**Kick-off: hotel delivery robot**

Hotel chains want night orders, towels and parcels taken to rooms without sending staff. They will lease a self-driving robot with a locked cargo bay and a powered door. We plan 2,000 a year. It is a mid-priced machine: cost matters, but so does its look in a lobby.

**Goods**
- 15 kg and at least 25 litres, on two levels, and sometimes a 350 mm bottle upright.
- Goods within reach between 400 and 1,000 mm above the floor.
- One litre spilt in the bay stays there on level floor.

**Building**
- Passes 750 mm doorways, turns round within an 800 mm circle in a lift, and is at most 1,150 mm high and 60 kg empty.
- Runs on carpet and polished stone at 1 m/s.
- Crosses 15 mm sills and 30 mm lift gaps, and climbs ramps of 1:8 fully loaded. It stands there without power, door open.
- Works 8 hours between charges at a mean 60 W.
- Charges at our existing wall dock: two sprung contacts, 139 and 161 mm above the floor, 5 A.

**People**
- Loaded, it stops within 0.5 m from full speed on the level. The stop button and a touch at foot height must work without software.
- It must not drive down a stair.
- Staff can push it away with a flat battery.
- The door opens within 4 seconds, presses with at most 20 N at its free edge, and when open survives a 50 N push there.

**Making and service**
- We build small service machines. We can pay for mould tools, but have no welding shop and no paint line. Final assembly is by hand.
- Battery, wheels, wheel electronics and low sensors are changed with hand tools, without taking off the cargo bay.

## Design

The lift decides the layout. To turn inside 800 mm, the robot must turn about its own middle. Two driven wheels at the back with castors in front would be simpler, but with the axle 200 mm behind the middle the front corners sweep a circle of nearly 1 m. So I put two driven wheels on the middle line, 360 mm apart, and steer by the difference of their speeds. The bumper is the widest part, 500 by 553 mm, and its corners sweep about 640 mm.

**Five wheels on an uneven floor**

One castor stands in the middle of the front and two stand behind. With the drive wheels that makes five contacts, and on a rigid frame the drive wheels would hang in the air at the foot of a ramp. With the castors trailing, they touch 205 mm ahead of the axle and 225 mm behind. On 1:8 they bridge 205 × 0.125 × 225/430 = 13 mm. Each drive wheel therefore slides 20 mm up and down on two 12 mm rods.

The force needed on the ramp is 65 kg × 9.81 × 0.124 = 79 N, plus about 19 N of rolling resistance. That is 98 N, or 4.0 N m a wheel at a radius of 82.5 mm. A bought 6.5 inch hub motor gives 6 N m rated and 15 N m peak, with no gearbox. It brings its own bearings, encoder and a 7 N m brake that closes without current.

Grip is harder than torque. The springs are 2 mm wire, 22 mm mean diameter, 20 coils: 81,500 × 2⁴ / (8 × 22³ × 20) = 0.77 N/mm. Compressed 70 mm they give 54 N each. Two of them and the wheel unit's own 47 N put 154 N on each tyre, and on both together about three fifths of the empty robot. The ramp then needs a friction of 98/308 = 0.32. Springs of 100 N each would carry the whole 490 N of the empty robot and leave the castors floating. Long soft springs also keep about 123 N on a tyre at full droop.

Soft springs would let a tall body lean, so a 10 mm bar of tempered 42CrMo4 ties the two slides together. They rise together softly but resist roll, so a wheel some 7 mm lower than the other carries nothing: grip on ramps met at an angle must be worked out. Its arms tilt about 14 degrees each way, so the rubber bushes at their ends have flared bores.

The tyre's middle is 46 mm outside the rods. The floor's push less the motor's own weight, 154 − 40 = 114 N, makes 5.2 N m there, about 87 N on each bronze bush at 30 mm between centres, or 0.4 MPa, and full braking doubles it. Sintered bronze bears about 10 MPa, so wear is no worry, but the friction this causes could delay the springs and must be measured.

**A slot for the scanner**

A scanner on top would miss suitcases. One in the skirt would see only forward. I split the body instead: a scanning slot 32.5 mm high runs round the front and sides at about 385 mm, closed at the back by a neck. Through the neck pass four 16 mm aluminium posts that carry the upper body, and the cables. The scanner sees about 250 degrees. It is blind behind, where a sonar and a slow reversing speed of 0.3 m/s must do.

The frame is plates and posts, because we don't weld: a 6 mm steel bottom plate, a 4 mm steel cover plate 170 mm above it, a 6 mm aluminium cargo floor and a 4 mm top tray on slotted profiles. Plates are laser-cut with threads tapped in a jig, so a new bracket costs a hole and not a tool. Brackets are folded from 2 and 3 mm sheet.

The outside is moulded. At 2,000 a year the tools pay, and colour in the plastic spares painting. Thermoformed parts would need their screw bosses and pegs added by hand. The two ABS body shells have 3.8 mm walls and hang at the waist, with 1.5 mm seams above and below for tolerance and growth. Lenses are polycarbonate and the bumper is rubber.

**The door**

A flap hinged at its foot would reach nearly half a metre into the corridor, between guest and goods. I choose a side-hinged leaf. Two goose-neck arms, cut from 10 mm aluminium plate, swing it round the jamb from a 12 mm shaft inside the body. The gaps at its sides are 4 mm, against 2 mm elsewhere, so that the edge passes.

A worm gear motor turns the shaft at 36 degrees a second. A slip coupling set to 1.5 N m limits the free edge, 325 mm out, to 4.6 N. On a 1:8 ramp the 2 kg door asks about 0.4 N m. The motor is also rated at 1.5 N m, so the coupling must not be set higher.

A 50 N push on the open door makes 16 N m. A worm shouldn't carry that, so a lever on the shaft runs a peg against the end of a slot in the cargo floor. At 23 mm radius the peg takes about 700 N. A sprung solenoid bolt locks the door.

**Power, stopping and cables**

The battery holds 25.2 V × 24 Ah = 605 Wh, against 480 Wh for the shift. It lies low between the wheels. The bumper hangs free in front of two safety edges. They and the stop button drop relays directly, and the brakes close. A small reserve pack can lift the brakes when the main battery is flat. Two sensors in the ears watch the floor about 700 mm ahead of the front castor.

Each motor lead leaves the hollow axle in a free loop for the wheel's travel. A trunk and two USB leads climb a 40 × 16 mm duct behind the cargo liner and part at plugs under the neck.

**Building and mending it**

The base is built from the bottom plate up. A fixture presses the cover plate down 50 mm against the four springs, while the slides rest on their lower stops. Motors go in from below, each held by a cap with four screws. The body is built and tested by itself, then held by four screws through the liner's floor and joined by three plugs. The battery and wheel driver come out through the rear door; the scanner and low camera come out behind the front panel, which has two screws.

**Check against the brief**

The open points on ramps, sills, lift gaps and price hold up the release.

- Payload 15 kg, at most 5 kg of it on the shelf: the drive needs 4.0 of its 6 N m; frame and shelf are still to be worked out and tested. Volume about 28 litres on two levels, for 25: met. With the shelf out, the bay is about 450 mm high and takes the 350 mm bottle: met.
- Goods at 442 to 898 mm, within 400 to 1,000: met. Spill: the 25 mm sill holds about 1.5 litres on the level, for one; met.
- Height 1,025 mm of 1,150, width 500 mm of 750, turning circle 640 mm of 800: met. Mass 50 kg of 60: met on the estimate, to be weighed.
- Speed: 700 degrees a second give 1.0 m/s, and 605 Wh / 60 W = 10 hours, for 8: met on paper. Carpet's drag isn't shown, and must be measured against the motors' rated 145 N.
- 30 mm gap: crossed square on, a castor sinks 3 mm; met. Turned along the gap, its 25 mm wheel would drop in, so the robot must not turn or reverse there. This stays open until the controller bars both or the castors get wider wheels. 15 mm sill: to be tested. I expect the loaded robot to cross it rolling at 0.3 m/s, but not from rest against it. So the need stays open: the front castor must grow or the tyres carry more, unless a run-up will do, which the buyer must be asked. Stopped against a sill, the robot must back off and take a new run; the room this needs is to be tested.
- 1:8 ramp: met on dry floors, if taken square on. Torque suffices, and climbing needs a friction of 0.32, or 98/246 = 0.40 at full droop; wet stone at 0.3 is too slippery. Going down, the closed brakes would have only 0.3 × 308 − 79 = 13 N left to stop it there, and at full droop, with 0.3 × 246 = 74 N, nothing. So its map must bar ramps that can get wet until a tyre with more grip is proved. Rooms beyond them go unserved, and the buyer's answer to that isn't in. The brakes' 170 N holds the 79 N twice over. Leaning with the door open is to be tested.
- Stop: 32.5 J / 170 N = 0.19 m, plus about 0.05 m of delay, against 0.5 m; met. This needs a friction of 0.55; at 0.3, on wet stone, the tyres slide and it takes about 0.4 m. Empty, I expect it to nod about 2 degrees in a full brake stop.
- Stop button and foot-level touch without software: met. The bumper feels nothing above 104 mm.
- Stairs and pushing with a flat battery: provided for, to be tested.
- Door: 3 s of 4 with the latch, and 4.6 N of 20, met; the 50 N push is to be tested.
- Dock contacts at 139 and 161 mm, wired for 5 A: met. Service access: met. The safety edges' 10 mm deep strips pull off downward, through the 10.5 mm gap between the bottom plate and the bumper's free wall. Their leads run on under the skirt, and in one piece would hold them there. So each lead has a four-pole plug on the bottom plate, the front one behind the front panel and the rear one behind the rear door. Once it is parted, the strip's half, about 10 mm across, is drawn down through its 12 mm slot in the plate.
- Mid-range price: not costed; to be done before release.

Rolling backward, the castors swing forward and shorten the rear support to 165 mm. So the controller must turn on steep ramps instead of backing, a rule that isn't in the model yet.

design.py (build123d, millimetres) builds the pieces and their assembly, and ends with product, the parts list, where each made piece names the folder of its shop programs. Its other words: bodies: what moves as one, the first standing still; joins: how the copies of a body hold; joints: a tree, each at 0 in the pose drawn; stops: copies that meet at the end of a range; rolls: how it runs on the floor; springs: their two ends; order: each copy with the way it comes from, and how far; show: about six seconds of the product at work; along: threaded on before the wire is fixed; carries: the load of its use; yearly: how many are made in a year; spec: the ratings, loads, sizes and flows of such a product; drives: what moves each axis; tools: tool points with their payload; harnesses: wires and cables with their ends, holds and runs, cut to length. Part 1 of 4:

FILE: design.py
"""Hotel room-delivery robot: a cargo body with a powered door on a sprung two-wheel base. The door faces -y."""
import functools
import math

from build123d import *


# ---------------------------------------------------------------- bodywork
# A row is a level section: height, half width, reach to the front, reach to the back, fullness (2 round, 6 nearly square).
WALL = 3
SHELL = 3.8  # wall of the two body shells, which carry themselves
TRIM = 2.5  # wall of the smaller mouldings
LENS = 2
BOND = 0.1  # glue line on curved faces
SKIRT = ((92, 237, 276, 251, 3.7), (150, 230, 262, 240, 3.42), (210, 222, 243, 227, 3.05), (275, 216, 227, 217, 2.7), (340, 213, 218, 211, 2.55), (402, 211, 215, 207, 2.5))
RIM = ((402, 211, 215, 207, 2.5), (407, 213.5, 217.5, 209.5, 2.5), (423, 214, 218, 210, 2.5))
LOWER = ((424.5, 213, 217, 209, 2.55), (520, 204, 200, 189, 2.95), (615, 196, 186, 172, 3.5), (708, 190, 176, 160, 4.1), (740, 188, 173, 156.5, 4.3))
BAND = ((670, 189, 175, 159, 4.1), (770, 191, 177, 161, 4.2))
UPPER = ((700, 189, 177, 158, 4), (1020, 199, 166, 180, 6))
TORSO = (*LOWER[:4], UPPER[1])
TOP = ((0, 200, 173, 183, 5.8), (6, 198.5, 171.5, 181.5, 5.8), (10, 193, 166, 176, 5.8), (32, 116, 84, 116, 8), (33, 109, 76, 109, 8))
TOP_SLOPE, TOP_LEVEL, CROWN = 9, 975, TOP[-1][0]
TOP_PLANE = Plane(Location((0, 0, TOP_LEVEL), (TOP_SLOPE, 0, 0)))
SEAM = 1.5  # the shells hang at the waist; the seams at the top and at the rim take up their tolerance and growth
HEM, DECK, NECK_TOP = SKIRT[0][0], 369.5, SKIRT[-1][0]  # the lidar looks out between DECK and NECK_TOP
SLOT = ((260, -300), (260, 73), (58, -105))  # half the plan of the scanning slot
NECK_LEAN, DECK_BLEND = 3, 4
BAND_LOW, BAND_HIGH = 708, 732
WAIST = (BAND_LOW + BAND_HIGH) / 2
FLANGE_HALF, FLANGE_FRONT, FLANGE_BACK = 163, -98, 146  # opening in the waist flanges
DOOR = ((72, 442), (157, 454), (160, WAIST), (158, 922), (68, 933), (55, 919))  # half outline
DOOR_GAP, JAMB_GAP, DOOR_SWING = 2, 4, 105  # the wider side gaps let the swinging edge pass by 0.9 at least
DOORWAY = [(x + (JAMB_GAP - DOOR_GAP) * (x > 100), z) for x, z in DOOR]
# The door's side edges are thinned from behind along this line (y, z), so that they pass the jamb
DOOR_BEVEL = ((-169, 440), (-161.4, 520), (-157.5, 570), (-154.5, 615), (-149.6, 704), (-149.9, 736), (-153.5, 830), (-156, 935))
OVAL, OVAL_WINDOW = ((10, 26), (58, 9)), ((10, 19.5), (40, 10))  # a quarter of the lozenge in the waist band, and of its window
TAB = ((53, 921), (65, 945))
TAB_ARCH, TAB_CAMERA_Z = (90, 4), 934  # chord and rise of the arch between the tab and the door
PANEL, PANEL_BLEND = ((79, 122), (76, DECK + TRIM)), 2
# The panel is a hatch: lidar, low camera, speakers and wedge lamps are changed through the opening behind it
PANEL_OPENING, PANEL_HOOK_X, PANEL_HOOK = ((68, 132), (68, 352), (38, 356), (40, 380)), 50, (1.8, 5, 4)  # a hook's thickness, reach and drop
PANEL_SCREW_X, PANEL_SCREW_Z, PANEL_TAB = 45, 385, ((8, -14.5), (7, 7))  # its screws lie level in the scanning slot, and a straight key reaches them beside the lidar
RIVET_NUT = (6, 10, 9, 1)  # hole, length, head, its thickness
WEDGE = ((80, 122), (99, 122), (124, 272), (78.5, 272))
APERTURE_Z, APERTURE = 276, (50, 13)
GRILLE_SLOTS, GRILLE_PITCH, GRILLE_LOW, GRILLE_IN, GRILLE_LONG = 10, 8.6, 280, 92, (32, 54)
SIDE_VENT, SIDE_VENT_D = (-6, 333), 6  # the small hole behind each side sonar
BUMPER = ((73, 11.5), (75, 12.5), (86, 13), (91, 12), (97, 8), (99, 5), (102, 4.5), (103.5, 2.5))  # height, and how far it stands out of the hem
BUMPER_HOLLOW, BUMPER_BACK = ((70, 9.5), (89.5, 9.5), (95, 6), (96.5, 4)), 3  # its outer wall hangs free in front of the safety edges
EDGE_DEEP, EDGE_LEAD_X = 10, 60
EAR_BASE, EAR_TOP, EAR_PROUD = (134, -66, 74, 24), (96, -58, 20, 13), 35  # length, lower edge, upper edge, corner radius
EAR_Y, EAR_Z, EAR_GAP = 5, 893, 0.1
EAR_LAMP, EAR_LAMP_SLANT, EAR_WINDOW, EAR_WINDOW_Y = (76, 21), 16, (22, 56), -19
EAR_OPENING, RANGE_SENSOR, RANGE_NOSE = (30, 13), (36, 18, 8), (28, 11, 2.2)  # the sensor's nose stands in the opening, right behind the window
EAR_SCREWS = ((-32, -42), (32, -42), (-32, 5), (32, 5))
EAR_CABLE = (0, 34)
EAR_NOTCH = ((-2, -1), (28, -1), (27, 11), (-1, 11))  # in its underside, for the drop sensor's beam
HATCH = ((95, 104), (108, 364))  # battery door; fuse, boards and wheel driver are changed through it too
HATCH_Y, HATCH_X, HATCH_LEVELS = 208, 81, (130, 200)
HATCH_TOP_Y, HATCH_TOP_Z = 184, 330
PAD_Y, PAD_Z, STRIP, STRIP_PITCH, STRIP_SCREWS = 252, 150, (100, 14, 3), 22, 70  # charging strips
SLEEVE_D, WASHER_T = 6, 0.8  # brass sleeves carry the current and the nuts' pull through the plastic
BUTTON_Z, BUTTON_PITCH, BUTTON_HOLE = 960, 45, 16.2  # stop, power and release on the back
BUTTON_SEAT, BUTTON_SINK = 23, 0.6  # the buttons take a panel of 3.5 at most
BOSS_D, PILOT = 7.5, 2.8  # for 3.5 mm thread-forming screws
CLEAR = {3: 3.4, 3.5: 3.9, 4: 4.5, 4.2: 4.8, 5: 5.5, 6: 6.6}
CLOSE = {3.5: 3.8, 4: 4.3, 10: 10.5}
SINK = 2.24  # an ISO 10642 head, in thread diameters
CLINCH = {3: (4.2, 6.3, 1.5), 4: (5.4, 7.9, 2)}  # self-clinching nuts: hole, body, height

# ---------------------------------------------------------------- chassis
WHEEL_D, WHEEL_W, TRACK = 165, 46, 360  # on this track it stands at 10 degrees, loaded and with the door open
AXLE_Z, AXLE_D, AXLE_FLATS, AXLE_OUT = WHEEL_D / 2, 16, 14, 66
CASTOR_D, CASTOR_W, CASTOR_H, CASTOR_TRAIL, CASTOR_SHEET = 75, 25, 100, 30, 2.5  # loaded, it takes a 15 mm sill rolling, at 0.3 m/s
CASTOR_HEAD, CASTOR_STEM, CASTOR_PASS = 44, (10, 25), 60  # the fork swivels in a hole of the bottom plate, under a raised seat
CASTOR_SEAT_R, CASTOR_SEAT_T, CASTOR_SPACER = 40, 6, (7, 12)
# The rear castors stand far back, so that the tyres keep their grip when the brakes catch it rolling backward down a ramp.
CASTORS = ((0, -235), (-130, 195), (130, 195))  # one in the middle of the front
CASTOR_SEAT_TURN = 40  # each rear seat turns a flat side to the skirt
BOTTOM_T, COVER_T, FLOOR_T, TRAY_T, THIN, THICK = 6, 4, 6, 4, 2, 3
LOBE_R, FLOOR_LOBES, TRAY_LOBES = 12, (-42, 0, 60), (-37, 25, 55)  # bearings from +x; the first stands at the door's jamb
POST_D, POST_L, UPRIGHT_W, UPRIGHT_L = 16, 170, 20, 465
PLATE_Z = 83
BOTTOM_TOP = PLATE_Z + BOTTOM_T
COVER_Z = BOTTOM_TOP + POST_L
COVER_TOP = COVER_Z + COVER_T
FLOOR_Z = COVER_TOP + POST_L
FLOOR_TOP = FLOOR_Z + FLOOR_T
TRAY_Z = FLOOR_TOP + UPRIGHT_L
TRAY_TOP = TRAY_Z + TRAY_T
TRAVEL = 20  # the castors bridge 19 at the foot of a 10 degree ramp
ROD_D, ROD_X, ROD_PITCH = 11.96, 134, 90  # the slider sets the rods parallel before their screws are tightened
SEAT_TOP, SEAT_W, SEAT_SHELF, SEAT_WEB, SEAT_FOOT = 44, 36, 11, 24.5, 32  # a seat for each rod: between them the axle's cap, and then the wheel, come off downward
ROD_L = COVER_Z - SEAT_TOP
SLIDER = (34, 124, 44)
SLIDER_Z = AXLE_Z - AXLE_FLATS / 2 + 0.5  # the cap bears on the axle, 0.5 short of the slider
AXLE_SLOT = (AXLE_D + 0.2, AXLE_FLATS - 0.5)
CAP, CAP_SCREWS = (34, 46, 5), (18, 30)
CAP_Z = AXLE_Z - AXLE_FLATS / 2 - CAP[2]
# A torsion bar ties the two slides together: they rise and fall softly as a pair, and resist roll with about 50 N m a degree.
# A wheel leaves the floor long before the tempered bar would take a set.
BAR_D, BAR_X, BAR_ARM, BAR_END, BAR_BEND, BAR_PIVOT_X = 10, 93, 80, 16, 20, 60
BAR_BUSH, BAR_LIP, BAR_SQUEEZE, SADDLE_W, SADDLE_PITCH, SADDLE_L = (18, 20), 2, 0.6, 16, 39, 49  # the bush is square
BAR_LAND, BAR_FLARE = 6, 20  # the bore of an arm bush, in which the bar's arm tilts 14 degrees each way
BAR_Z = CAP_Z - BAR_BUSH[0] / 2
PACKER = (20, 50, PLATE_Z - CAP_Z)
BUSH = (12, 18, 20, 24, 3)  # bore, outside, length, flange, its thickness
STOP_D, STOP_H = 18, 9
RING_D, RING_T, SPIGOT_D, RING_BORE = 28, 3, 18.5, 12.5
# The springs and the hub motors' own weight put three fifths of the empty robot on the drive wheels; the rest keeps it steady on its castors.
SPRING_D, SPRING_WIRE, SPRING_COILS, SPRING_PRELOAD = 24, 2, 20, 70  # long and soft, so that the tyres still grip at full droop
RING_Z = SLIDER_Z + SLIDER[2] + BUSH[4]
RING_H, RING_CUP = 8, 2.5
SPRING_L = COVER_Z - RING_Z - 2 * RING_T
GUIDE_L = COVER_Z - RING_Z - RING_H - STOP_H - TRAVEL
BATTERY, BATTERY_Y = (130, 220, 115), 10
RESERVE, RESERVE_AT = (26, 110, 48), (86, 94)  # lifts the brakes when the battery can't
STRAP_Y, STRAP_W = -70, 50  # with its clamp off, the battery slides back from under the strap and out of the door
FOAM, FOAM_SQUEEZE = (40, 28, 5), 1.4
DRIVER, DRIVER_Y = (150, 97, 31), 15
BOARD, BOARD_HOLES, BOARD_LIFT = (130, 90, 1.6), (120, 80), 10
LIDAR_Y, LIDAR_Z, LIDAR_D, LIDAR_HOLES = -158, 345, 70, 40  # it sees 250 degrees
SENSOR_WEB = -203.5  # both cameras stand so close behind their windows that 87 x 58 degrees are free
CAMERA, CAMERA_SCREWS = (84, 20, 20), 45
SPEAKER_X, SPEAKER_Y, SPEAKER_Z, SPEAKER_HOLES = 118, -160, 318, 42
SONAR_D, SONAR_L, SONAR_FACE, SONAR_PORT = 14.9, 20, 17, 15
DROP_SENSOR, DROP_SCREWS, DROP_BELOW, DROP_DIP = (24, 12, 16), 14, 22, 30  # the rear one sees the floor 150 behind the castors; backing at 0.3 m/s, a stop takes 60
# The front two look down from the ears and see the floor 720 ahead of the castor. A loaded stop from 1 m/s takes 350, with 0.15 s of delay.
EAR_DROP, EAR_DROP_DIP = (8, -45), 42
GROMMET_HOLE = 30
DUCT, DUCT_WALL, DUCT_Z, DUCT_OPEN, TRUNK_HOLE = (40, 16, 520), 1.2, 408, 22, 46  # the trunk's plugs slide down it; its lid is DUCT_OPEN shorter
COLLAR_H, DRAIN_D = 10, 8  # what is spilt into the rim drains outside the skirt, and not down its other holes

# ---------------------------------------------------------------- cargo bay and door drive
LINER_W, LINER_H, LINER_DEEP, LINER_Y, LINER_DRAFT = 276, 462, 255, -137, 1
LINER_FLANGE = (292, 472)
LINER_PORT = 16  # plugged holes over the four screws that hold the body on the base
SILL_H, SILL_T, SILL_Y = 25, 6, 3  # holds 1.5 litres in the liner, and keeps sliding goods off the door
SHELF_Z, SHELF_T, SHELF_DEEP, RIB_L = 250, 3, 236, 170
SHELF_LIP, SHELF_FLANGE, SHELF_STUDS = 18, (236, 24), (80, -15)
PIVOT = (165, -121.5)
SHAFT_D, JOURNAL_D, JOURNAL_L, NECK_L, END_PLAY = 12, 7.95, 8, 19, 1
DOOR_BUSH = (8, 12, 8, 16, 2)
SHAFT_Z = FLOOR_TOP + DOOR_BUSH[4]
SHAFT_L = TRAY_Z - DOOR_BUSH[4] - END_PLAY - SHAFT_Z
COUPLING_D, COUPLING_HALF, COUPLING_Z = 24, 10, TRAY_TOP + 13  # it slips at 5 N on the door's edge, which spares fingers and the worm
MOTOR_SHAFT_D, MOTOR_FLAT, MOTOR_LIFT, MOTOR_WEB = 6, 2.5, 27, 38
ARM_LEVELS, ARM_T, ARM_R, ARM_W, ARM_ANGLE, ARM_HUB, ARM_BORE, PIN_D = (530, 830), 10, 49, 10, 138, 20, 12.05, 4
ARM_SCREWS = (-66, -176, -286)  # the arms run right across the door, and carry a push on its free edge
LEVER_Z, LEVER_R, LEVER_W, LEVER_ANGLE = SHAFT_Z + 0.5, 23, 14, 60  # its peg runs in a slot of the floor, whose end stops the open door
STOP_PEG_D, STOP_SLOT = 10, 11
LATCH, LATCH_AT, LATCH_FOOT = (27, 15, 17), (-99, -116), 29
BOLT_D, BOLT_Z, BOLT_THROW, BOLT_TAIL = 7, 9, 8, 14
BOLT_STEM, BOLT_KNOB = 3, (8, 4)  # with the top off, the knob draws the bolt by hand
KEEPER_X, KEEPER_W, KEEPER_SHANK, KEEPER_PLAY, NUT_PLATE = -113, 36, 8.5, 1.5, (32, 12, 4)
KEEPER_RAMP, KEEPER_RISE = 30, 9
DOOR_BACK, DOOR_DRAFT = -140, 1.5
DOOR_LINER = (-147, 118, 464, 916)  # left, right, lower and upper edge
DOOR_WELLS = ((490, -178), (670, -160), (WAIST, -158), (770, -157), (885, -154))  # height, and where the skin's boss ends
DOOR_WELL_X = 85
GEARBOX_HOLES = ((-25, -9), (-25, 9), (8, -9), (8, 9))
DISPLAY, DISPLAY_BODY, DISPLAY_Y = (196, 116, 1.5), (176, 102, 12), -2
DISPLAY_SINK = 2
MIC_HOLES, MIC_PITCH, MIC_Y, MIC_D = 4, 30, -126, 2.5  # no microphones behind them
TAPE_W, TAPE_T = 6, 0.5
COMPUTER, COMPUTER_AT = (110, 90, 34), (35, 5)
TOP_PEGS, PEG_L = ((-148, -70), (148, -70)), 55  # ball studs hold the top at the front
TOP_POSTS, TOP_POST_L = ((-80, 144), (80, 144)), 100  # and two screws at the back
PEG_TOP, PEG_HOLE = TRAY_TOP + 4 + PEG_L, 16

UP, DOWN, FRONT, BACK, LEFT, RIGHT = (0, 0, 1), (0, 0, -1), (0, -1, 0), (0, 1, 0), (-1, 0, 0), (1, 0, 0)
SIDES = (-1, 1)
HANDS = ((1, "left", -1), (2, "right", 1))
ON = (Align.CENTER, Align.CENTER, Align.MIN)
UNDER = (Align.CENTER, Align.CENTER, Align.MAX)


def both(*points):
    return [(side * x, *rest) for x, *rest in points for side in SIDES]


def grid(along_x, along_y):
    return [(i * along_x / 2, j * along_y / 2) for i in SIDES for j in SIDES]


def facing(point, way, x_dir=None):
    return Plane(point, x_dir=x_dir, z_dir=way).location


def spot(place, *point):
    return tuple(round(v, 3) for v in (place * Pos(*point)).position)


def plan(places, holes):
    return [spot(place, *hole)[:2] for place in places for hole in holes]


def slope(degrees):
    return math.tan(math.radians(degrees))


def upper_wall(z, column):
    """Reach of the upper shell at a height, and its lean: column 1 is the side, 3 the back."""
    low, high = UPPER
    lean = (high[column] - low[column]) / (high[0] - low[0])
    return low[column] + lean * (z - low[0]), lean


# ---------------------------------------------------------------- where things stand
SPACER_POSTS = both((140, -120), (120, 122))
SLOT_POSTS = both((55, -78), (100, 48))
UPRIGHTS = both((150, -45), (150, 66))
RODS = [(side * ROD_X, end * ROD_PITCH / 2) for side in SIDES for end in SIDES]
WHEELS = [facing((side * TRACK / 2, 0, AXLE_Z), (side, 0, 0), (0, side, 0)) for side in SIDES]
SEATS = [Location((x, y, SEAT_TOP), (0, 0, 180 * (y < 0))) for x, y in RODS]
SEAT_HOLES = both((9, SEAT_WEB + SEAT_FOOT - 10))
CASTOR_PLACES = [Location((x, y, CASTOR_H), (0, 0, side * CASTOR_SEAT_TURN)) for (x, y), side in zip(CASTORS, (0, *SIDES))]
CASTOR_UNITS = [Location((x, y, CASTOR_H), (0, 0, 90)) for x, y in CASTORS]
CASTOR_HOLES = [spot(Rot(0, 0, turn), 0, CASTOR_SEAT_R)[:2] for turn in (0, 120, 240)]
PIVOT_SADDLES, ARM_SADDLES = ([Location((side * x, y, CAP_Z), (180, 0, turn)) for side in SIDES] for x, y, turn in ((BAR_PIVOT_X, BAR_ARM, 0), (BAR_X, 0, 90)))
IN_SADDLE = [facing((-BAR_BUSH[1] / 2, 0, BAR_BUSH[0] / 2), RIGHT, BACK)]
SADDLE_HOLES = [(0, end * SADDLE_PITCH / 2) for end in SIDES]
STRAP_PLACE, STRAP_HOLES = Location((0, STRAP_Y, BOTTOM_TOP), (0, 0, 90)), grid(30, BATTERY[0] + 32)
BATTERY_STOPS = [Location((0, BATTERY_Y + end * BATTERY[1] / 2, BOTTOM_TOP), (0, 0, 90 - 90 * end)) for end in SIDES]
STOP_HOLES = both((13, 16))
RESERVE_PLACE, RESERVE_HOLES = Pos(*RESERVE_AT, BOTTOM_TOP), [(0, end * (RESERVE[1] / 2 + 6)) for end in SIDES]
BATTERY_PADS = ((0, STRAP_Y), (0, BATTERY_Y + BATTERY[1] / 2 - 20))
ANGLES = [*(Location((side * HATCH_X, HATCH_Y, BOTTOM_TOP), (0, 0, 180)) for side in SIDES), *(Pos(side * 100, -214, BOTTOM_TOP) for side in SIDES)]
ANGLE_HOLES = ((0, 20), (0, 33))
DECK_BRACKETS, DECK_BRACKET_HOLES = [Location((side * HATCH_X, HATCH_TOP_Y, COVER_TOP), (0, 0, 180)) for side in SIDES], both((8, 15))
HATCH_SCREWS = both(*[(HATCH_X, HATCH_Y, z) for z in HATCH_LEVELS], (HATCH_X, HATCH_TOP_Y, HATCH_TOP_Z))
SONAR_RAYS = [*(((side * 152.5, 0, 147), FRONT) for side in SIDES), *(((0, -46, 321), (side, 0, 0)) for side in SIDES), ((0, 0, 300), BACK)]
DROP_PLACE = Location((0, 208, PLATE_Z), (0, 0, 90)) * Location((0, -DROP_SENSOR[1] / 2, 0), (180, 0, 0))
DROP_HOLES, DROP_SEAT = both((8, 12)), Location((0, 0, DROP_BELOW), (0, -DROP_DIP, 0))
DROP_LEAD = spot(DROP_PLACE, -34, -DROP_SENSOR[1] / 2)[:2]
EDGES = [Location(), Location((0, SKIRT[0][3] - SKIRT[0][2], 0), (0, 0, 180))]  # front and rear half
SENSOR_PLACE, SENSOR_HOLES = Pos(0, SENSOR_WEB, COVER_TOP), both((45, 24), (45, 44))
SPEAKER_BRACKETS, SPEAKER_FOOT = [Pos(side * SPEAKER_X, SPEAKER_Y, COVER_TOP) for side in SIDES], both((23, 20))
SPEAKERS = [facing((side * SPEAKER_X, SPEAKER_Y, SPEAKER_Z), FRONT, RIGHT) for side in SIDES]
DRIVER_PLACE, DRIVER_HOLES = Pos(0, DRIVER_Y, COVER_TOP), grid(DRIVER[0] - 10, 60)
POWER_BOARD = Pos(68, 113, COVER_TOP + BOARD_LIFT)
CONTROL_BOARDS = [Pos(-68, 113, COVER_TOP + BOARD_LIFT), Location((-98, 5, TRAY_TOP + BOARD_LIFT), (0, 0, 90))]
COMPUTER_PLACE, COMPUTER_HOLES = Pos(*COMPUTER_AT, TRAY_TOP), grid(COMPUTER[0] + 12, 60)
CAMERA_BRACKET, CAMERA_FOOT = Pos(0, -133, TRAY_TOP), both((22, 18))
CAMERAS = [Pos(0, SENSOR_WEB, APERTURE_Z), Pos(0, CAMERA_BRACKET.position.Y - BOARD_LIFT, TAB_CAMERA_Z)]  # the upper one on standoffs
DOOR_MOTOR = Location((*PIVOT, TRAY_TOP + MOTOR_LIFT), (0, 0, ARM_ANGLE - 180)) * Rot(180, 0, 0)
MOTOR_BRACKET, MOTOR_FOOT = Location((*PIVOT, TRAY_TOP), (0, 0, ARM_ANGLE - 90)) * Pos(0, MOTOR_WEB), ((0, 41), (0, 54))
LATCH_PLACE, LATCH_HOLES = Pos(*LATCH_AT, TRAY_TOP), grid(18, 22)
KEEPER_PLACE, KEEPER_HOLES = Location((KEEPER_X, DOOR_BACK - 10.5, DOOR_LINER[3] + 10.5 * slope(DOOR_DRAFT)), (-DOOR_DRAFT, 0, 0)), both((9, 0))
LINER_PLACE = Location((0, LINER_Y, FLOOR_TOP), (-LINER_DRAFT, 0, 0))  # tipped by its draft, so that its floor lies flat
LINER_SCREWS = both((100, -105), (100, 85))
DECK_GROMMETS = both((100, -90), (40, 180))
SKIRT_POSTS, RIM_DRAINS = both((158, -88), (150, 90)), both((190, -30))
SKIRT_GATE, RIM_GATE = (0, 25), (0, -15)  # each moulding has a hole where the other's sprue is cut off
SHELL_GATE = (-12, FLANGE_BACK + 2.5)
TRUNK, DOOR_LEAD = (0, 136), (172, -70)
RIM_SCREWS = both((120, -20), (70, 165), (70, -170))
PANEL_NUTS = [facing((side * PANEL_SCREW_X, SLOT[2][1] + (PANEL_SCREW_Z - DECK) * slope(NECK_LEAN), PANEL_SCREW_Z), (0, -1, slope(NECK_LEAN)), RIGHT) for side in SIDES]
WAIST_SCREWS = both((174, -35), (174, 56))
RAIL_Y, RAIL_DROP = (UPRIGHTS[0][1] + UPRIGHTS[2][1]) / 2, BAND_LOW - WALL - FLOOR_TOP - UPRIGHT_L / 2  # bolted through the middle of the uprights
RAIL_SCREW_L, PEG_SLOT = 25, (8, 5.2)
WAIST_PEG_D, RAIL_PEGS, JAMB_PEGS = 5, both((174, RAIL_Y)), both((173, -86))  # they locate both shells on the diffuser, and that on the rails
RAILS = [Location((side * (UPRIGHTS[1][0] + UPRIGHT_W / 2), RAIL_Y, BAND_LOW - WALL), (0, 0, -90 * side)) for side in SIDES]
EARS = [facing((side * (upper_wall(EAR_Z, 1)[0] + EAR_GAP), EAR_Y, EAR_Z), (side, 0, -upper_wall(EAR_Z, 1)[1]), (0, side, 0)) for side in SIDES]
DROP_SENSORS = [*(ear * Location((side * EAR_DROP[0], EAR_DROP[1], 0), (0, 0, -90 - side * (90 - EAR_DROP_DIP))) * Rot(-90, 0, 0) for ear, side in zip(EARS, SIDES)), DROP_PLACE * DROP_SEAT]
DROP_THREADS = [facing((side * DROP_SCREWS / 2, 0, 0), FRONT) for side in SIDES]
BUTTONS = [facing((k * BUTTON_PITCH, upper_wall(BUTTON_Z, 3)[0] - BUTTON_SINK, BUTTON_Z), (0, 1, -upper_wall(BUTTON_Z, 3)[1]), LEFT) for k in (0, -1, 1)]


# ---------------------------------------------------------------- shared shapes
def outline(row, inset=0.0):
    """The closed curve of a row, moved inward by inset."""
    z, half, front, back, n = row
    deep, points = (front + back) / 2, []
    for k in range(48):
        c, s = math.cos(math.radians(45 + 7.5 * k)), math.sin(math.radians(45 + 7.5 * k))
        r = (abs(c) ** n + abs(s) ** n) ** (-1 / n)
        normal = Vector(math.copysign(abs(c) ** (n - 1), c) / half, math.copysign(abs(s) ** (n - 1), s) / deep).normalized()
        points.append(Vector(half * r * c, deep * r * s + (back - front) / 2, z) - normal * inset)
    return Wire([Edge.make_spline(points, periodic=True, parameters=list(range(49)))])


@functools.cache
def body(rows, inset=0.0):
    """The solid through the rows. The skirt and the lower shell flow; the others run straight from row to row."""
    return Solid.make_loft([outline(row, inset) for row in rows], ruled=rows not in (SKIRT, LOWER))


def skin_hit(rows, start, way, inset=0.0):
    """Where a ray from inside meets a skin, and the skin's normal there."""
    return max(body(rows, inset).find_intersection_points(Axis(start, way)), key=lambda hit: hit[0].dot(Vector(way)))


def layer(solid, low, high):
    with BuildPart() as part:
        add(solid)
        with Locations((0, 0, low)):
            Box(700, 700, high - low, align=ON, mode=Mode.INTERSECT)
    return part.part


def figure(points, radius=0.0, grow=0.0, half=True):
    """A polygon with round corners; a half outline is completed across x = 0."""
    with BuildSketch() as sketch:
        Polygon(*points, *([(-x, y) for x, y in points[::-1]] if half else []), align=None)
        if radius:
            fillet(sketch.vertices(), radius)
        if grow:
            offset(amount=grow)
    return sketch.sketch


def arch(z):
    """The segment by which the door rises into the camera's tab, on a chord at that height."""
    chord, rise = TAB_ARCH
    with BuildSketch() as sketch:
        with BuildLine():
            bow = SagittaArc((-chord / 2, z), (chord / 2, z), rise)
            Line(bow @ 1, bow @ 0)
        make_face()
    return sketch.sketch


def through(sketch, way=-1):
    """A front view carried out through the front (-1) or the back (1) of the robot."""
    with BuildPart() as part:
        with BuildSketch(Plane.XZ.offset(-110 * way)):
            add(sketch)
        extrude(amount=200, dir=(0, way, 0))
    return part.part


def boss(place, length, d=BOSS_D, hole=PILOT, deep=None):
    """A drafted screw boss. Its free end lies at place, and it grows along z toward its wall."""
    with BuildPart() as part:
        Cone(d / 2, d / 2 + length * slope(0.6), length, align=ON)
        if hole:
            Cone(hole / 2 + 0.05, hole / 2 + 0.05 - (deep or length) * slope(0.55), deep or length, align=ON, mode=Mode.SUBTRACT)
    return place * part.part


def well(place, length, d):
    """The cone of a sunk screw seat, from its floor at place."""
    with BuildPart() as part:
        Cone(d / 2, d / 2 + length * slope(2), length, align=ON)
    return place * part.part


def folded(path, width, t):
    """Sheet folded square along a middle line of (y, z) corners, with an inside radius of one thickness."""
    with BuildPart() as part:
        with BuildSketch(Plane.YZ) as section:
            for k, (a, b) in enumerate(zip(path, path[1:])):
                way = (Vector(b) - Vector(a)).normalized()
                start, end = Vector(a) - way * (t / 2) * (k > 0), Vector(b) + way * (t / 2) * (k < len(path) - 2)
                with Locations((start + end) / 2):
                    Rectangle((end - start).length, t, rotation=90 * abs(way.Y))
            for a, b, c in zip(path, path[1:], path[2:]):
                inward = ((Vector(a) - Vector(b)).normalized() + (Vector(c) - Vector(b)).normalized()) * (t / 2)
                fillet(section.vertices().sort_by_distance(Vector(b) + inward)[0], t)
                fillet(section.vertices().sort_by_distance(Vector(b) - inward)[0], 2 * t)
        extrude(amount=width / 2, both=True)
    return part.part


def turned(profile):
    """A profile of (radius, z) corners revolved about z."""
    with BuildPart() as part:
        with BuildSketch(Plane.XZ):
            Polygon(*profile, align=None)
        revolve(axis=Axis.Z)
    return part.part


def mirrored(piece):
    with BuildPart() as part:
        add(piece)
        mirror(about=Plane.YZ, mode=Mode.REPLACE)
    return part.part


# ---------------------------------------------------------------- base bodywork
SONARS = [facing(point, normal, normal.cross(Vector(UP))) for point, normal in (skin_hit(SKIRT, *ray) for ray in SONAR_RAYS)]  # snapped into the skin from outside
SIDE_VENTS = [facing(*skin_hit(SKIRT, (0, *SIDE_VENT), (side, 0, 0))) for side in SIDES]


def skirt_form(inset):
    """The bell of the skirt with its deck and neck, so far inside the skin."""
    with BuildPart() as form:
        add(layer(body(SKIRT, inset), 0, NECK_TOP - inset) if inset else body(SKIRT))
        with BuildSketch(Plane.XY.offset(DECK - inset)):
            add(figure(SLOT, 20, inset))
        extrude(amount=50, dir=(0, slope(NECK_LEAN), 1), mode=Mode.SUBTRACT)
        if not inset:
            fillet([edge for edge in form.edges().filter_by_position(Axis.Z, DECK - 0.1, DECK + 0.1) if edge.geom_type == GeomType.BSPLINE and edge.length > 50], DECK_BLEND)
        add([well(Pos(x, y, COVER_TOP + TOP_POST_L + WALL - inset), 45, 11 + 2 * inset) for x, y in SKIRT_POSTS], mode=Mode.SUBTRACT)
    return form.part


def wedge_outline(side, grow=0.0):
    return figure([(side * x, z) for x, z in WEDGE[::side]], 5, grow, half=False)


@functools.cache
def skirt_moulding():
    with BuildPart() as skirt:
        add(skirt_form(0))
        add(skirt_form(WALL), mode=Mode.SUBTRACT)
        with BuildSketch(Plane.XY.offset(DECK - 15)):
            with Locations(*SLOT_POSTS):
                Circle(POST_D / 2 + 1)
            with Locations(TRUNK):
                Circle(TRUNK_HOLE / 2)
            with Locations(RIM_GATE):
                Circle(5)
            with Locations(*SKIRT_POSTS):
                Circle(CLEAR[4] / 2 + 0.25)
            with Locations((0, LIDAR_Y)):
                Circle(LIDAR_D / 2 + 6)
        extrude(amount=60, mode=Mode.SUBTRACT)
        with BuildSketch(Plane.XZ.offset(165)):  # grilles, lamp windows and the opening behind the panel
            for side in SIDES:
                add(wedge_outline(side, -4))
                for k in range(GRILLE_SLOTS):
                    long = GRILLE_LONG[1] - (GRILLE_LONG[1] - GRILLE_LONG[0]) * (1 - k / (GRILLE_SLOTS - 1)) ** 2
                    with Locations((side * (GRILLE_IN + long / 2), GRILLE_LOW + k * GRILLE_PITCH)):
                        Rectangle(long, 4)
            add(figure(PANEL_OPENING, 4))
        extrude(amount=140, dir=FRONT, mode=Mode.SUBTRACT)
        add(through(figure(HATCH, 10, 0.8), 1), mode=Mode.SUBTRACT)
    return skirt.part


def make_skirt():
    with BuildPart() as skirt:
        add(skirt_moulding())
        with Locations(*SONARS[:4]):
            Cylinder(SONAR_PORT / 2, 12, mode=Mode.SUBTRACT)
        with Locations(*SIDE_VENTS):
            Cylinder(SIDE_VENT_D / 2, 12, mode=Mode.SUBTRACT)
        with Locations(*PANEL_NUTS):
            Cylinder(RIVET_NUT[0] / 2, 12, mode=Mode.SUBTRACT)
    return skirt.part


def panel_hooks():
    """Two ribs that reach through the skirt's opening and down behind its lower edge."""
    (thick, reach, drop), sill = PANEL_HOOK, PANEL_OPENING[0][1]
    edge = skin_hit(SKIRT, (PANEL_HOOK_X, 0, sill), FRONT, WALL)[0].Y + 0.2
    with BuildPart() as hooks:
        with BuildSketch(Plane.XY.offset(sill - drop)):
            with Locations(*both((PANEL_HOOK_X, edge + reach))):
                Rectangle(thick, 20, align=(Align.CENTER, Align.MAX))
        extrude(amount=45, taper=-0.6)
        with Locations((0, edge, sill + 0.5)):
            Box(200, 30, 10, rotation=(3, 0, 0), align=(Align.CENTER, Align.MAX, Align.MAX), mode=Mode.SUBTRACT)
        add(body(SKIRT, -TRIM / 2), mode=Mode.INTERSECT)
    return hooks.part


def panel_moulding():
    with BuildPart() as panel:
        add(body(SKIRT, -TRIM - BOND))
        add(through(figure(PANEL)), mode=Mode.INTERSECT)
        fillet(panel.edges().group_by(Axis.Z, tol_digits=2)[-1].sort_by(Axis.Y)[0], PANEL_BLEND)
        with BuildSketch(Plane.XZ.offset(222)):  # lip round the camera's aperture
            with Locations((0, APERTURE_Z)):
                SlotOverall(APERTURE[0] + 6, APERTURE[1] + 6)
        extrude(amount=10, taper=3)
        add(layer(body(SKIRT, -BOND), 0, DECK), mode=Mode.SUBTRACT)
        add(panel_hooks())
        with BuildSketch(Plane.XY.offset(DECK)):  # the top forks round the lidar
            add(figure(((72, -202), (PANEL[0][0], -190), (PANEL[0][0], SLOT[2][1]))))
        extrude(amount=TRIM)
        with BuildSketch(Plane.XY.offset(DECK)):
            with Locations((0, LIDAR_Y + 30)):
                SlotCenterToCenter(60, LIDAR_D + 3, rotation=90)
        extrude(amount=TRIM, mode=Mode.SUBTRACT)
        seats = [Plane(nut).offset(RIVET_NUT[3]) for nut in PANEL_NUTS]
        split(bisect_by=seats[0])
        with BuildSketch(*seats) as tab:  # a tab for the screw at the end of each prong
            add(figure(PANEL_TAB))
            fillet(tab.vertices().group_by(Axis.Y)[-1], 4)
        extrude(amount=TRIM)
        with BuildSketch(Plane.XZ.offset(215)):
            with Locations((0, APERTURE_Z)):
                SlotOverall(*APERTURE)
        extrude(amount=25, taper=-2, mode=Mode.SUBTRACT)
    return panel.part


def make_sensor_panel():
    with BuildPart() as panel:
        add(panel_moulding())
        with Locations(*PANEL_NUTS):
            Cylinder(CLEAR[5] / 2, 12, mode=Mode.SUBTRACT)
    return panel.part


def lens_on(rows, sketch):
    """A lens that is bonded onto the front of a shell and follows its curve."""
    with BuildPart() as lens:
        add(body(rows, -LENS - BOND))
        add(through(sketch), mode=Mode.INTERSECT)
        add(body(rows, -BOND), mode=Mode.SUBTRACT)
    return lens.part


def make_left_wedge_lens():
    return lens_on(SKIRT, wedge_outline(-1))


def make_right_wedge_lens():
    return mirrored(make_left_wedge_lens())


def battery_door_form(inset):
    """The skirt's back with the raised contact pad and its screw wells, so far inside the skin."""
    with BuildPart() as form:
        add(body(SKIRT, inset))
        for y, shrink in ((220, inset), (PAD_Y - inset, inset + 3)):
            with BuildSketch(Plane.XZ.offset(-y)):
                with Locations((0, PAD_Z)):
                    RectangleRounded(122 - 2 * shrink, 58 - 2 * shrink, 11 - shrink)
        loft()
        add([well(facing((x, y + WALL - inset, z), BACK), 60, 11 + 2 * inset) for x, y, z in HATCH_SCREWS], mode=Mode.SUBTRACT)
    return form.part


def battery_door_moulding():
    with BuildPart() as door:
        add(battery_door_form(0))
        add(through(figure(HATCH, 10), 1), mode=Mode.INTERSECT)
        add(battery_door_form(WALL), mode=Mode.SUBTRACT)
        with BuildSketch(Plane.XZ.offset(-180)):
            with Locations(*[(x, z) for x, _, z in HATCH_SCREWS]):
                Circle(CLEAR[5] / 2)
            with Locations((0, PAD_Z)), GridLocations(STRIP_SCREWS, STRIP_PITCH, 2, 2):
                Circle(SLEEVE_D / 2 + 0.2)
        extrude(amount=-80, mode=Mode.SUBTRACT)
    return door.part


def make_battery_door():
    with BuildPart() as door:
        add(battery_door_moulding())
        with Locations(SONARS[4]):
            Cylinder(SONAR_PORT / 2, 12, mode=Mode.SUBTRACT)
    return door.part


def hem_outline(z, out):
    return outline((z, *SKIRT[0][1:]), -out)


def hem_solid(*rows):
    return Solid.make_loft([hem_outline(*row) for row in rows], ruled=True)


def make_bumper():
    with BuildPart() as bumper:
        add(hem_solid(*BUMPER))
        add(hem_solid(*BUMPER_HOLLOW).cut(hem_solid((BOTTOM_TOP, BUMPER_BACK), (110, BUMPER_BACK))), mode=Mode.SUBTRACT)
        for low, high, out in ((80, HEM, -12), (HEM, 110, 0.4)):  # lip on the plate, seat of the skirt
            add(hem_solid((low, out), (high, out)), mode=Mode.SUBTRACT)
    return bumper.part


# ---------------------------------------------------------------- upper bodywork
def make_body_rim():
    passages = [*((at, POST_D + 2) for at in SLOT_POSTS), (TRUNK, TRUNK_HOLE), (SKIRT_GATE, 10)]
    with BuildPart() as rim:
        add(body(RIM))
        add(layer(body(RIM, WALL), NECK_TOP + WALL, 500), mode=Mode.SUBTRACT)
        add([boss(facing((x, y, FLOOR_Z), DOWN), FLOOR_Z - NECK_TOP - WALL, deep=26) for x, y in RIM_SCREWS])
        add([boss(facing((*at, NECK_TOP + WALL + COLLAR_H), DOWN), COLLAR_H, d + 4.5, hole=0) for at, d in passages])
        add([well(Pos(*at, NECK_TOP), WALL + COLLAR_H, d) for at, d in passages], mode=Mode.SUBTRACT)
        with BuildSketch(Plane.XY.offset(NECK_TOP)):
            with Locations(*RIM_DRAINS):
                Circle(DRAIN_D / 2)
        extrude(amount=WALL, mode=Mode.SUBTRACT)
    return rim.part


def waist_flange(z, way, pegs, *reliefs):
    """A slab with the opening and the screw holes of the three flanges that meet at the waist."""
    with BuildPart() as flange:
        with BuildSketch(Plane.XY.offset(z)):
            with Locations((0, FLANGE_FRONT)):
                Rectangle(500, 320, align=(Align.CENTER, Align.MIN))
            with Locations((0, FLANGE_BACK)):
                RectangleRounded(2 * FLANGE_HALF, 400, 62, align=(Align.CENTER, Align.MAX), mode=Mode.SUBTRACT)
            with Locations(*WAIST_SCREWS):
                Circle(CLEAR[4] / 2 + 0.25, mode=Mode.SUBTRACT)
            for peg in pegs:  # slots: the pegs at the rails set y, those at the jambs x
                with Locations(peg):
                    SlotOverall(*PEG_SLOT, rotation=90 * (peg in JAMB_PEGS), mode=Mode.SUBTRACT)
            for gate in reliefs:
                with Locations(gate):
                    Rectangle(10, 7, mode=Mode.SUBTRACT)
        extrude(amount=2 * WALL, dir=way)
    return flange.part


def shell_ring(rows, flange, wall=SHELL):
    """A length of the body's wall with its waist flange, open at the door."""
    with BuildPart() as ring:
        add(body(rows))
        add(body(rows, wall).cut(flange), mode=Mode.SUBTRACT)
        add(through(figure(DOORWAY, 6, DOOR_GAP) + arch(DOOR[-1][1] + DOOR_GAP)), mode=Mode.SUBTRACT)
    return ring.part


def make_lower_shell():
    return layer(shell_ring(LOWER, waist_flange(BAND_LOW - WALL, UP, RAIL_PEGS + JAMB_PEGS)), 0, BAND_LOW)


def waist_peg(down):
    """A peg through the diffuser's flange, whose underside is z = 0, with a lead-in at each end."""
    r, seat = WAIST_PEG_D / 2, BAND_HIGH - BAND_LOW
    return turned(((0, -down - 1), (r - 1, -down - 1), (r - down * slope(0.6), -down), (r, 0), (r + (seat - WALL) * slope(0.6), WALL),
                   (r - WALL * slope(0.6), seat + WALL), (r - 1, seat + WALL + 2), (0, seat + WALL + 2)))


def make_waist_diffuser():
    with BuildPart() as flange:
        add(waist_flange(BAND_LOW + WALL, DOWN, (), SHELL_GATE))
        add([boss(facing((x, y, BAND_HIGH), DOWN), BAND_HIGH - BAND_LOW - WALL, 9, CLEAR[4] + 0.9) for x, y in WAIST_SCREWS])
    with BuildPart() as diffuser:
        add(layer(shell_ring(BAND, flange.part, WALL), BAND_LOW, BAND_HIGH))
        add([Pos(x, y, BAND_LOW) * waist_peg(down) for pegs, down in ((RAIL_PEGS, WALL + THICK), (JAMB_PEGS, WALL)) for x, y in pegs])
    return diffuser.part


def make_upper_shell():
    with BuildPart() as shell:
        add(layer(shell_ring(UPPER, waist_flange(BAND_HIGH + WALL, DOWN, RAIL_PEGS + JAMB_PEGS)), BAND_HIGH, 1100))
        split(bisect_by=TOP_PLANE.offset(-SEAM), keep=Keep.BOTTOM)
        with BuildSketch(Plane((0, -173, 0), LEFT, BACK)):  # the upper camera's window
            with Locations((0, TAB_CAMERA_Z)):
                Rectangle(81, 12)
        extrude(amount=12, taper=5, mode=Mode.SUBTRACT)
        with BuildSketch(Plane.YZ):  # the ears' screws and leads, and the drop sensors' screws
            for holes, d in ((EAR_SCREWS, CLEAR[4.2]), ([EAR_CABLE], 18)):
                with Locations(*[spot(EARS[1], *hole, -SHELL / 2)[1:] for hole in holes]):
                    Circle(d / 2)
            with Locations(*[spot(DROP_SENSORS[1] * place, 0, 0, -SHELL / 2)[1:] for place in DROP_THREADS]):
                Circle(CLEAR[3] / 2)
        extrude(amount=220, both=True, mode=Mode.SUBTRACT)
        with BuildSketch(Plane(BUTTONS[0])):  # 16 mm buttons
            with GridLocations(BUTTON_PITCH, 0, 3, 1):
                Circle(BUTTON_HOLE / 2)
        extrude(amount=12, both=True, mode=Mode.SUBTRACT)
        with BuildSketch(Plane(BUTTONS[0])):
            with GridLocations(BUTTON_PITCH, 0, 3, 1):
                Circle(BUTTON_SEAT / 2)
        extrude(amount=3, mode=Mode.SUBTRACT)
        with BuildSketch(Plane(BUTTONS[0] * Rot(0, 180, 0)).offset(-1)):  # vents for the top bay
            with Locations((0, -8)), GridLocations(204, 9, 2, 6):
                Rectangle(40, 4.2)
        extrude(amount=10, taper=2.5, mode=Mode.SUBTRACT)
    return shell.part


def make_camera_window():
    return lens_on(UPPER, figure(TAB, 3) - arch(TAB[0][1]))


def top_form(depth):
    """The hipped crown of the top, so far inside the skin."""
    shares = ((0.4, 0.9), (0.45, 0.9), (0.95, 0.4), (1, 0.2), (1, 0.1))  # of the depth, downward and inward
    rows = [outline((row[0] - depth * down, *row[1:]), depth * inward) for row, (down, inward) in zip(TOP, shares)]
    with BuildPart() as form:
        add(TOP_PLANE.from_local_coords(Solid.make_loft(rows, ruled=True)))
        with BuildSketch(TOP_PLANE.offset(CROWN - DISPLAY_SINK - depth)):  # the bevelled step round the display
            with Locations((0, DISPLAY_Y)):
                RectangleRounded(DISPLAY[0] + 4 + depth, DISPLAY[1] + 4 + depth, 6)
        extrude(amount=2 * DISPLAY_SINK, taper=-45, mode=Mode.SUBTRACT)
        add([well(Pos(x, y, TRAY_TOP + TOP_POST_L + WALL - depth), 30, 9 + 1.6 * depth) for x, y in TOP_POSTS], mode=Mode.SUBTRACT)
    return form.part

def make_top_cover():
    with BuildPart() as top:
        add(top_form(0))
        add(top_form(WALL).cut(*[boss(Pos(x, y, PEG_TOP), 40, 10, 4.9) for x, y in TOP_PEGS]), mode=Mode.SUBTRACT)
        with Locations(*[(x, y, TRAY_TOP + TOP_POST_L) for x, y in TOP_POSTS]):
            Cylinder(CLEAR[4] / 2 + 0.25, 10, mode=Mode.SUBTRACT)
        for (width, height, _), deep in ((DISPLAY, DISPLAY[2]), (DISPLAY_BODY, 5)):  # rebate for the glass, opening for the module
            with BuildSketch(TOP_PLANE.offset(CROWN - DISPLAY_SINK - deep)):
                with Locations((0, DISPLAY_Y)):
                    RectangleRounded(width + 1, height + 1.6, 4)
            extrude(amount=10, dir=UP, mode=Mode.SUBTRACT)
        with BuildSketch(Plane.XY.offset(TOP_LEVEL)):
            with Locations((0, MIC_Y)), GridLocations(MIC_PITCH, 0, MIC_HOLES, 1):
                Circle(MIC_D / 2)
        extrude(amount=20, both=True, mode=Mode.SUBTRACT)
    return top.part


def ear_form(inset):
    """The pod, so far inside its skin: z points away from the body, y up."""
    with BuildPart() as form:
        for z, (long, low, high, radius) in ((0, EAR_BASE), (EAR_PROUD, EAR_TOP)):
            with BuildSketch(Plane.XY.offset(z)):
                with Locations((0, low + inset)):
                    RectangleRounded(long - 2.2 * inset, high - low - 2.8 * inset, radius - inset, align=(Align.CENTER, Align.MIN))
        loft(ruled=True)
        if inset:
            split(bisect_by=Plane.XY.offset(EAR_PROUD - inset), keep=Keep.BOTTOM)
        fillet(form.edges().group_by(Axis.Z)[-1], 7 - inset)
    return form.part


def ear_lamp_plane(side):
    return Plane((0, (EAR_BASE[2] + EAR_TOP[2]) / 2, EAR_PROUD / 2), RIGHT, (0, EAR_PROUD, EAR_BASE[2] - EAR_TOP[2])) * Location((0, -2, 0), (0, 0, side * EAR_LAMP_SLANT))


def ear_window_plane(side):
    return facing((-side * (EAR_BASE[0] + EAR_TOP[0]) / 4, EAR_WINDOW_Y, EAR_PROUD / 2), (-side * EAR_PROUD, 0, (EAR_BASE[0] - EAR_TOP[0]) / 2), BACK)


def ear_notch(side):
    with BuildPart() as notch:
        with BuildSketch(Plane.XZ.offset(-EAR_BASE[1])):
            add(figure([(-side * x, z) for x, z in EAR_NOTCH[::-side]], half=False))
        extrude(amount=10, both=True)
    return notch.part


def make_left_ear():
    with BuildPart() as ear:
        add(ear_form(0))
        add([ear_form(TRIM), ear_notch(-1)], mode=Mode.SUBTRACT)
        add([boss(Pos(x, y), EAR_PROUD - TRIM, 8.4, 3.4) for x, y in EAR_SCREWS])
        with BuildSketch(Plane(ear_lamp_plane(-1))):
            RectangleRounded(EAR_LAMP[0] - 14, EAR_LAMP[1] - 9, 3)
        extrude(amount=6, dir=UP, both=True, mode=Mode.SUBTRACT)
        with BuildSketch(Plane(ear_window_plane(-1))):
            RectangleRounded(*EAR_OPENING, 3)
        extrude(amount=6, dir=RIGHT, both=True, mode=Mode.SUBTRACT)
    return ear.part


def make_right_ear():
    return mirrored(make_left_ear())


def flat_lens(long, wide):
    with BuildPart() as lens:
        with BuildSketch():
            RectangleRounded(long, wide, 9)
        extrude(amount=LENS, taper=15)
    return lens.part


def make_ear_lens():
    return flat_lens(*EAR_LAMP)


def make_ear_window():
    return flat_lens(*EAR_WINDOW[::-1])


# ---------------------------------------------------------------- door
def lozenge(quarter, grow=0.0):
    return figure([*((x, WAIST - z) for x, z in quarter), *((x, WAIST + z) for x, z in quarter[::-1])], 6, grow)


def band_outline(grow):
    with BuildSketch() as band:
        with Locations((0, WAIST)):
            Rectangle(400, BAND_HIGH - BAND_LOW + 2 * grow)
        add(lozenge(OVAL, grow))
    return band.sketch


def door_field(k):
    """Front view of the lower skin (0), the diffuser (1) or the upper skin (2)."""
    with BuildSketch() as field:
        add([figure(DOOR, 6), arch(DOOR[-1][1])])
        add(band_outline(-0.3 if k == 1 else 0), mode=Mode.INTERSECT if k == 1 else Mode.SUBTRACT)
    return field.faces().sort_by(Axis.Y)[k // 2]


def door_skin(rows, field, wells):
    with BuildPart() as skin:
        add(body(rows))
        add(through(door_field(field)), mode=Mode.INTERSECT)
        add(body(rows, WALL).cut(*[boss(facing((side * DOOR_WELL_X, y, z), FRONT), 30) for z, y in wells for side in SIDES]), mode=Mode.SUBTRACT)
        with BuildSketch(Plane.YZ.offset(140), Plane.YZ.offset(-170)):
            Polygon((-100, DOOR_BEVEL[0][1]), (-100, DOOR_BEVEL[-1][1]), *DOOR_BEVEL[::-1], align=None)
        extrude(amount=30, mode=Mode.SUBTRACT)
    return skin.part


def make_lower_door_skin():
    return door_skin(LOWER, 0, DOOR_WELLS[:2])


def make_door_diffuser():
    return door_skin(BAND, 1, DOOR_WELLS[2:3])


def make_upper_door_skin():
    return door_skin(UPPER, 2, DOOR_WELLS[3:])


def make_oval_window():  # a dark lens with no sensor behind it
    return lens_on(BAND, lozenge(OVAL_WINDOW))


def door_liner_form(inset):
    """The pan behind the door's skins with its screw wells, so far inside its back."""
    left, right, low, high = DOOR_LINER
    with BuildPart() as form:
        with BuildSketch(Plane.XZ.offset(inset - DOOR_BACK)):
            with Locations(((left + right) / 2, (low + high) / 2)):
                RectangleRounded(right - left - 2 * inset, high - low - 2 * inset, 16 - inset)
        extrude(amount=90, taper=-DOOR_DRAFT)
        add([well(facing((side * DOOR_WELL_X, y + TRIM - inset, z), BACK), 50, 10 + 2 * inset) for z, y in DOOR_WELLS for side in SIDES], mode=Mode.SUBTRACT)
    return form.part


def door_liner_moulding():
    with BuildPart() as liner:
        add(door_liner_form(0))
        add(door_liner_form(TRIM), mode=Mode.SUBTRACT)
        add(body(TORSO, WALL + 2), mode=Mode.INTERSECT)
        with BuildSketch(Plane.XZ.offset(-DOOR_BACK)):  # the holes nearest the hinge fit closely, and locate skins and arms
            for x, d in ((DOOR_WELL_X, CLOSE[3.5]), (-DOOR_WELL_X, CLEAR[4])):
                with Locations(*[(x, z) for z, _ in DOOR_WELLS]):
                    Circle(d / 2)
            for x in ARM_SCREWS:
                with Locations(*[(PIVOT[0] + x, z + ARM_T / 2) for z in ARM_LEVELS]):
                    Circle((CLOSE[4] if x == ARM_SCREWS[0] else CLEAR[4] + 0.5) / 2)
            with Locations((PIVOT[0] - 60, ARM_LEVELS[1] + ARM_T + 7)):  # the lamp's lead
                Circle(5)
        extrude(amount=45, mode=Mode.SUBTRACT)
    return liner.part


def make_door_liner():
    with BuildPart() as liner:
        add(door_liner_moulding())
        with Locations(KEEPER_PLACE), Locations(*KEEPER_HOLES):
            Cylinder(CLEAR[5] / 2, 10, mode=Mode.SUBTRACT)
    return liner.part


def cross_pin(z, degrees):
    """Where a pin enters a hub that stands at z, square to the hub's arm."""
    return Location((0, 0, z + ARM_T / 2), (0, 0, degrees)) * facing((0, -ARM_HUB / 2, 0), BACK, UP)


def make_hinge_arm():
    foot, tip = DOOR_BACK - PIVOT[1], ARM_SCREWS[-1] - 8
    with BuildPart() as arm:
        with BuildSketch() as neck:  # a goose neck that swings round the door's jamb
            Circle(ARM_R + ARM_W / 2)
            Circle(ARM_R - ARM_W / 2, mode=Mode.SUBTRACT)
            with Locations(Rot(0, 0, ARM_ANGLE) * Pos(0, -ARM_W / 2)):
                Rectangle(80, 80, align=Align.MIN, mode=Mode.INTERSECT)
                Rectangle(ARM_R, ARM_W, align=Align.MIN)
            with Locations((tip, foot)):
                Rectangle(1 - ARM_R - tip, ARM_W, align=Align.MIN)
                Rectangle(ARM_HUB - tip, 90, align=Align.MIN, mode=Mode.INTERSECT)
            Circle(ARM_HUB / 2)
            fillet([v for v in neck.vertices() if v.Y > foot + 1 and math.hypot(v.X, v.Y) > ARM_HUB], 3)
        extrude(amount=ARM_T)
        Hole(ARM_BORE / 2)
        with Locations(cross_pin(0, ARM_ANGLE) * Pos(0, 0, ARM_HUB / 2)):
            Cylinder(PIN_D / 2, ARM_HUB + 2, mode=Mode.SUBTRACT)
        with Locations(*[facing((x, foot, ARM_T / 2), BACK) for x in ARM_SCREWS]):  # M4
            Cylinder(2, ARM_W, align=ON, mode=Mode.SUBTRACT)
    return arm.part


def make_stop_lever():
    with BuildPart() as lever:
        with BuildSketch() as shape:
            Circle(ARM_HUB / 2)
            with Locations((LEVER_R / 2, 0)):
                SlotCenterToCenter(LEVER_R, LEVER_W)
            fillet([v for v in shape.vertices() if 0 < v.X < ARM_HUB / 2], 5)
        extrude(amount=ARM_T)
        Hole(ARM_BORE / 2)
        with Locations((LEVER_R, 0)):  # M6
            Hole(3)
        with Locations(cross_pin(0, 0)):
            Hole(PIN_D / 2)
    return lever.part


SHAFT_PINS = [*(cross_pin(z - SHAFT_Z, ARM_ANGLE) for z in ARM_LEVELS), cross_pin(LEVER_Z - SHAFT_Z, LEVER_ANGLE)]


def make_door_shaft():
    journal, bar, top = JOURNAL_D / 2, SHAFT_D / 2, SHAFT_L + NECK_L
    with BuildPart() as shaft:
        add(turned(((0, -JOURNAL_L), (journal - 0.5, -JOURNAL_L), (journal, 0.5 - JOURNAL_L), (journal, 0), (bar - 0.3, 0), (bar, 0.3),
                    (bar, SHAFT_L - 0.3), (bar - 0.3, SHAFT_L), (journal, SHAFT_L), (journal, top - 0.5), (journal - 0.5, top), (0, top))))
        with Locations(*SHAFT_PINS):
            Cylinder(PIN_D / 2, ARM_HUB, align=ON, mode=Mode.SUBTRACT)
    return shaft.part


def make_keeper():
    """A hook on top of the door; its ramp pushes the latch's bolt back, which then shoots in front of the barb."""
    half, shank = KEEPER_W / 2, KEEPER_SHANK - KEEPER_W / 2
    tip = LATCH_AT[0] - LATCH[0] / 2 - KEEPER_PLAY - KEEPER_X
    barb = LATCH_AT[1] + BOLT_D / 2 + KEEPER_PLAY - KEEPER_PLACE.position.Y
    nose = barb + 3 + KEEPER_RISE / slope(KEEPER_RAMP)
    with BuildPart() as keeper:
        with BuildSketch():
            add(figure(((-half, -7), (half, -7), (half, 9), (shank, 9), (shank, barb), (tip, barb), (tip, barb + 3), (tip - KEEPER_RISE, nose), (-half, nose)), 1, half=False))
        extrude(amount=THICK)
        with Locations(*KEEPER_HOLES):
            Hole(CLEAR[4] / 2)
    return keeper.part


def make_nut_plate():
    with BuildPart() as part:
        with BuildSketch():
            RectangleRounded(*NUT_PLATE[:2], 2)
        extrude(amount=NUT_PLATE[2])
        with Locations(*KEEPER_HOLES):  # M4
            Hole(2)
    return part.part


# ---------------------------------------------------------------- cargo bay
LINER_MOUTH = Plane.XZ.rotated((LINER_DRAFT, 0, 0))
LINER_HOLES = [(LINER_PLACE.inverse() * Pos(x, y, FLOOR_TOP), d) for places, d in ((LINER_SCREWS, CLEAR[5]), (SLOT_POSTS, LINER_PORT)) for x, y in places]
SHELF_SEAT = Location((0, LINER_DEEP, SHELF_Z), (0.5, 0, 0)) * Pos(0, -WALL - 4)
SHELF_PEGS = [facing((x, 0, z), FRONT) for x, z in both(SHELF_STUDS)]  # ball studs, which snap into grommets in the liner's back


def liner_form(inset):
    """The tub, open toward -y, so far inside its outer face."""
    with BuildPart() as form:
        for y in (-30, LINER_DEEP - inset):
            less = inset + y * slope(LINER_DRAFT)
            with BuildSketch(Plane.XZ.offset(-y)):
                with Locations((0, LINER_H / 2)):
                    RectangleRounded(LINER_W - 2 * less, LINER_H - 2 * less, 26 - less)
        loft(ruled=True)
        fillet(form.edges().group_by(Axis.Y)[-1], 9 - inset)
    return form.part


def shelf_ribs():
    """Two ribs on each side wall; the shelf slides in between them."""
    with BuildPart() as ribs:
        for side in SIDES:
            for z in (SHELF_Z - 2.2, SHELF_Z + SHELF_T + 2.6):
                for y, thick, tip in ((LINER_DEEP, 4.4, 121), (LINER_DEEP - RIB_L, 1.4, 126)):
                    with BuildSketch(Plane.XZ.offset(-y)):
                        with Locations((side * (tip + 10), z)):
                            Rectangle(20, thick)
                loft(ruled=True)
    return ribs.part


def arm_notches():
    """The hinge arms swing through the liner's side here."""
    with BuildPart() as notches:
        with BuildSketch(Plane.YZ.offset(LINER_W / 2 - 10)):
            with Locations(*[(0, z - FLOOR_TOP) for z in ARM_LEVELS]):
                Polygon((-20, -4), (56, -1), (56, 23), (-20, 25), align=None)
        extrude(amount=30)
    return notches.part


def liner_moulding():
    with BuildPart() as liner:
        add(liner_form(0))
        split(bisect_by=LINER_MOUTH, keep=Keep.BOTTOM)
        with BuildSketch(LINER_MOUTH):
            RectangleRounded(*LINER_FLANGE, 4, align=(Align.CENTER, Align.MIN))
        extrude(amount=-WALL)
        add(liner_form(WALL).cut(shelf_ribs()), mode=Mode.SUBTRACT)
        add(arm_notches(), mode=Mode.SUBTRACT)
        with BuildSketch(Plane.XZ.offset(-LINER_DEEP)):
            with Locations((0, SHELF_Z)), Locations(*both(SHELF_STUDS)):
                Circle(PEG_HOLE / 2)
        extrude(amount=WALL, mode=Mode.SUBTRACT)
    return liner.part


def make_liner():
    with BuildPart() as liner:
        add(liner_moulding())
        for place, d in LINER_HOLES:
            with Locations(place):
                Cylinder(d / 2, 20, mode=Mode.SUBTRACT)
    return liner.part


def make_liner_sill():
    less = WALL + BOND + (SILL_Y + SILL_T) * slope(LINER_DRAFT)
    with BuildPart() as sill:
        with BuildSketch():
            RectangleRounded(LINER_W - 2 * less, 4 * SILL_H, 26 - WALL, align=(Align.CENTER, Align.MIN))
            Rectangle(LINER_W, SILL_H, align=(Align.CENTER, Align.MIN), mode=Mode.INTERSECT)
        extrude(amount=SILL_T)
    return sill.part


SHELF_FOLD = (((-SHELF_DEEP, SHELF_LIP), (-SHELF_DEEP, SHELF_T / 2), (-SHELF_T / 2, SHELF_T / 2), (-SHELF_T / 2, -SHELF_FLANGE[1])), SHELF_FLANGE[0], SHELF_T)


def make_shelf():
    """Its front lip keeps goods off the door, and is the grip to pull it out by."""
    with BuildPart() as shelf:
        add(folded(*SHELF_FOLD))
        with BuildSketch():
            add(figure(((133.3, 10 - SHELF_DEEP), (129.6, -12)), 6))
        extrude(amount=SHELF_T)
        with Locations(*SHELF_PEGS):
            Cylinder(CLINCH[4][0] / 2, SHELF_T, align=ON, mode=Mode.SUBTRACT)
    return shelf.part


# ---------------------------------------------------------------- frame
def plate(edge, thickness, holes):
    """A flat plate. holes: diameter and places; a hole of a thread's diameter is tapped."""
    with BuildPart() as part:
        with BuildSketch():
            add(Face(edge))
            for d, places in holes:
                with Locations(*places):
                    Circle(d / 2, mode=Mode.SUBTRACT)
        extrude(amount=thickness, dir=UP)
    return part.part
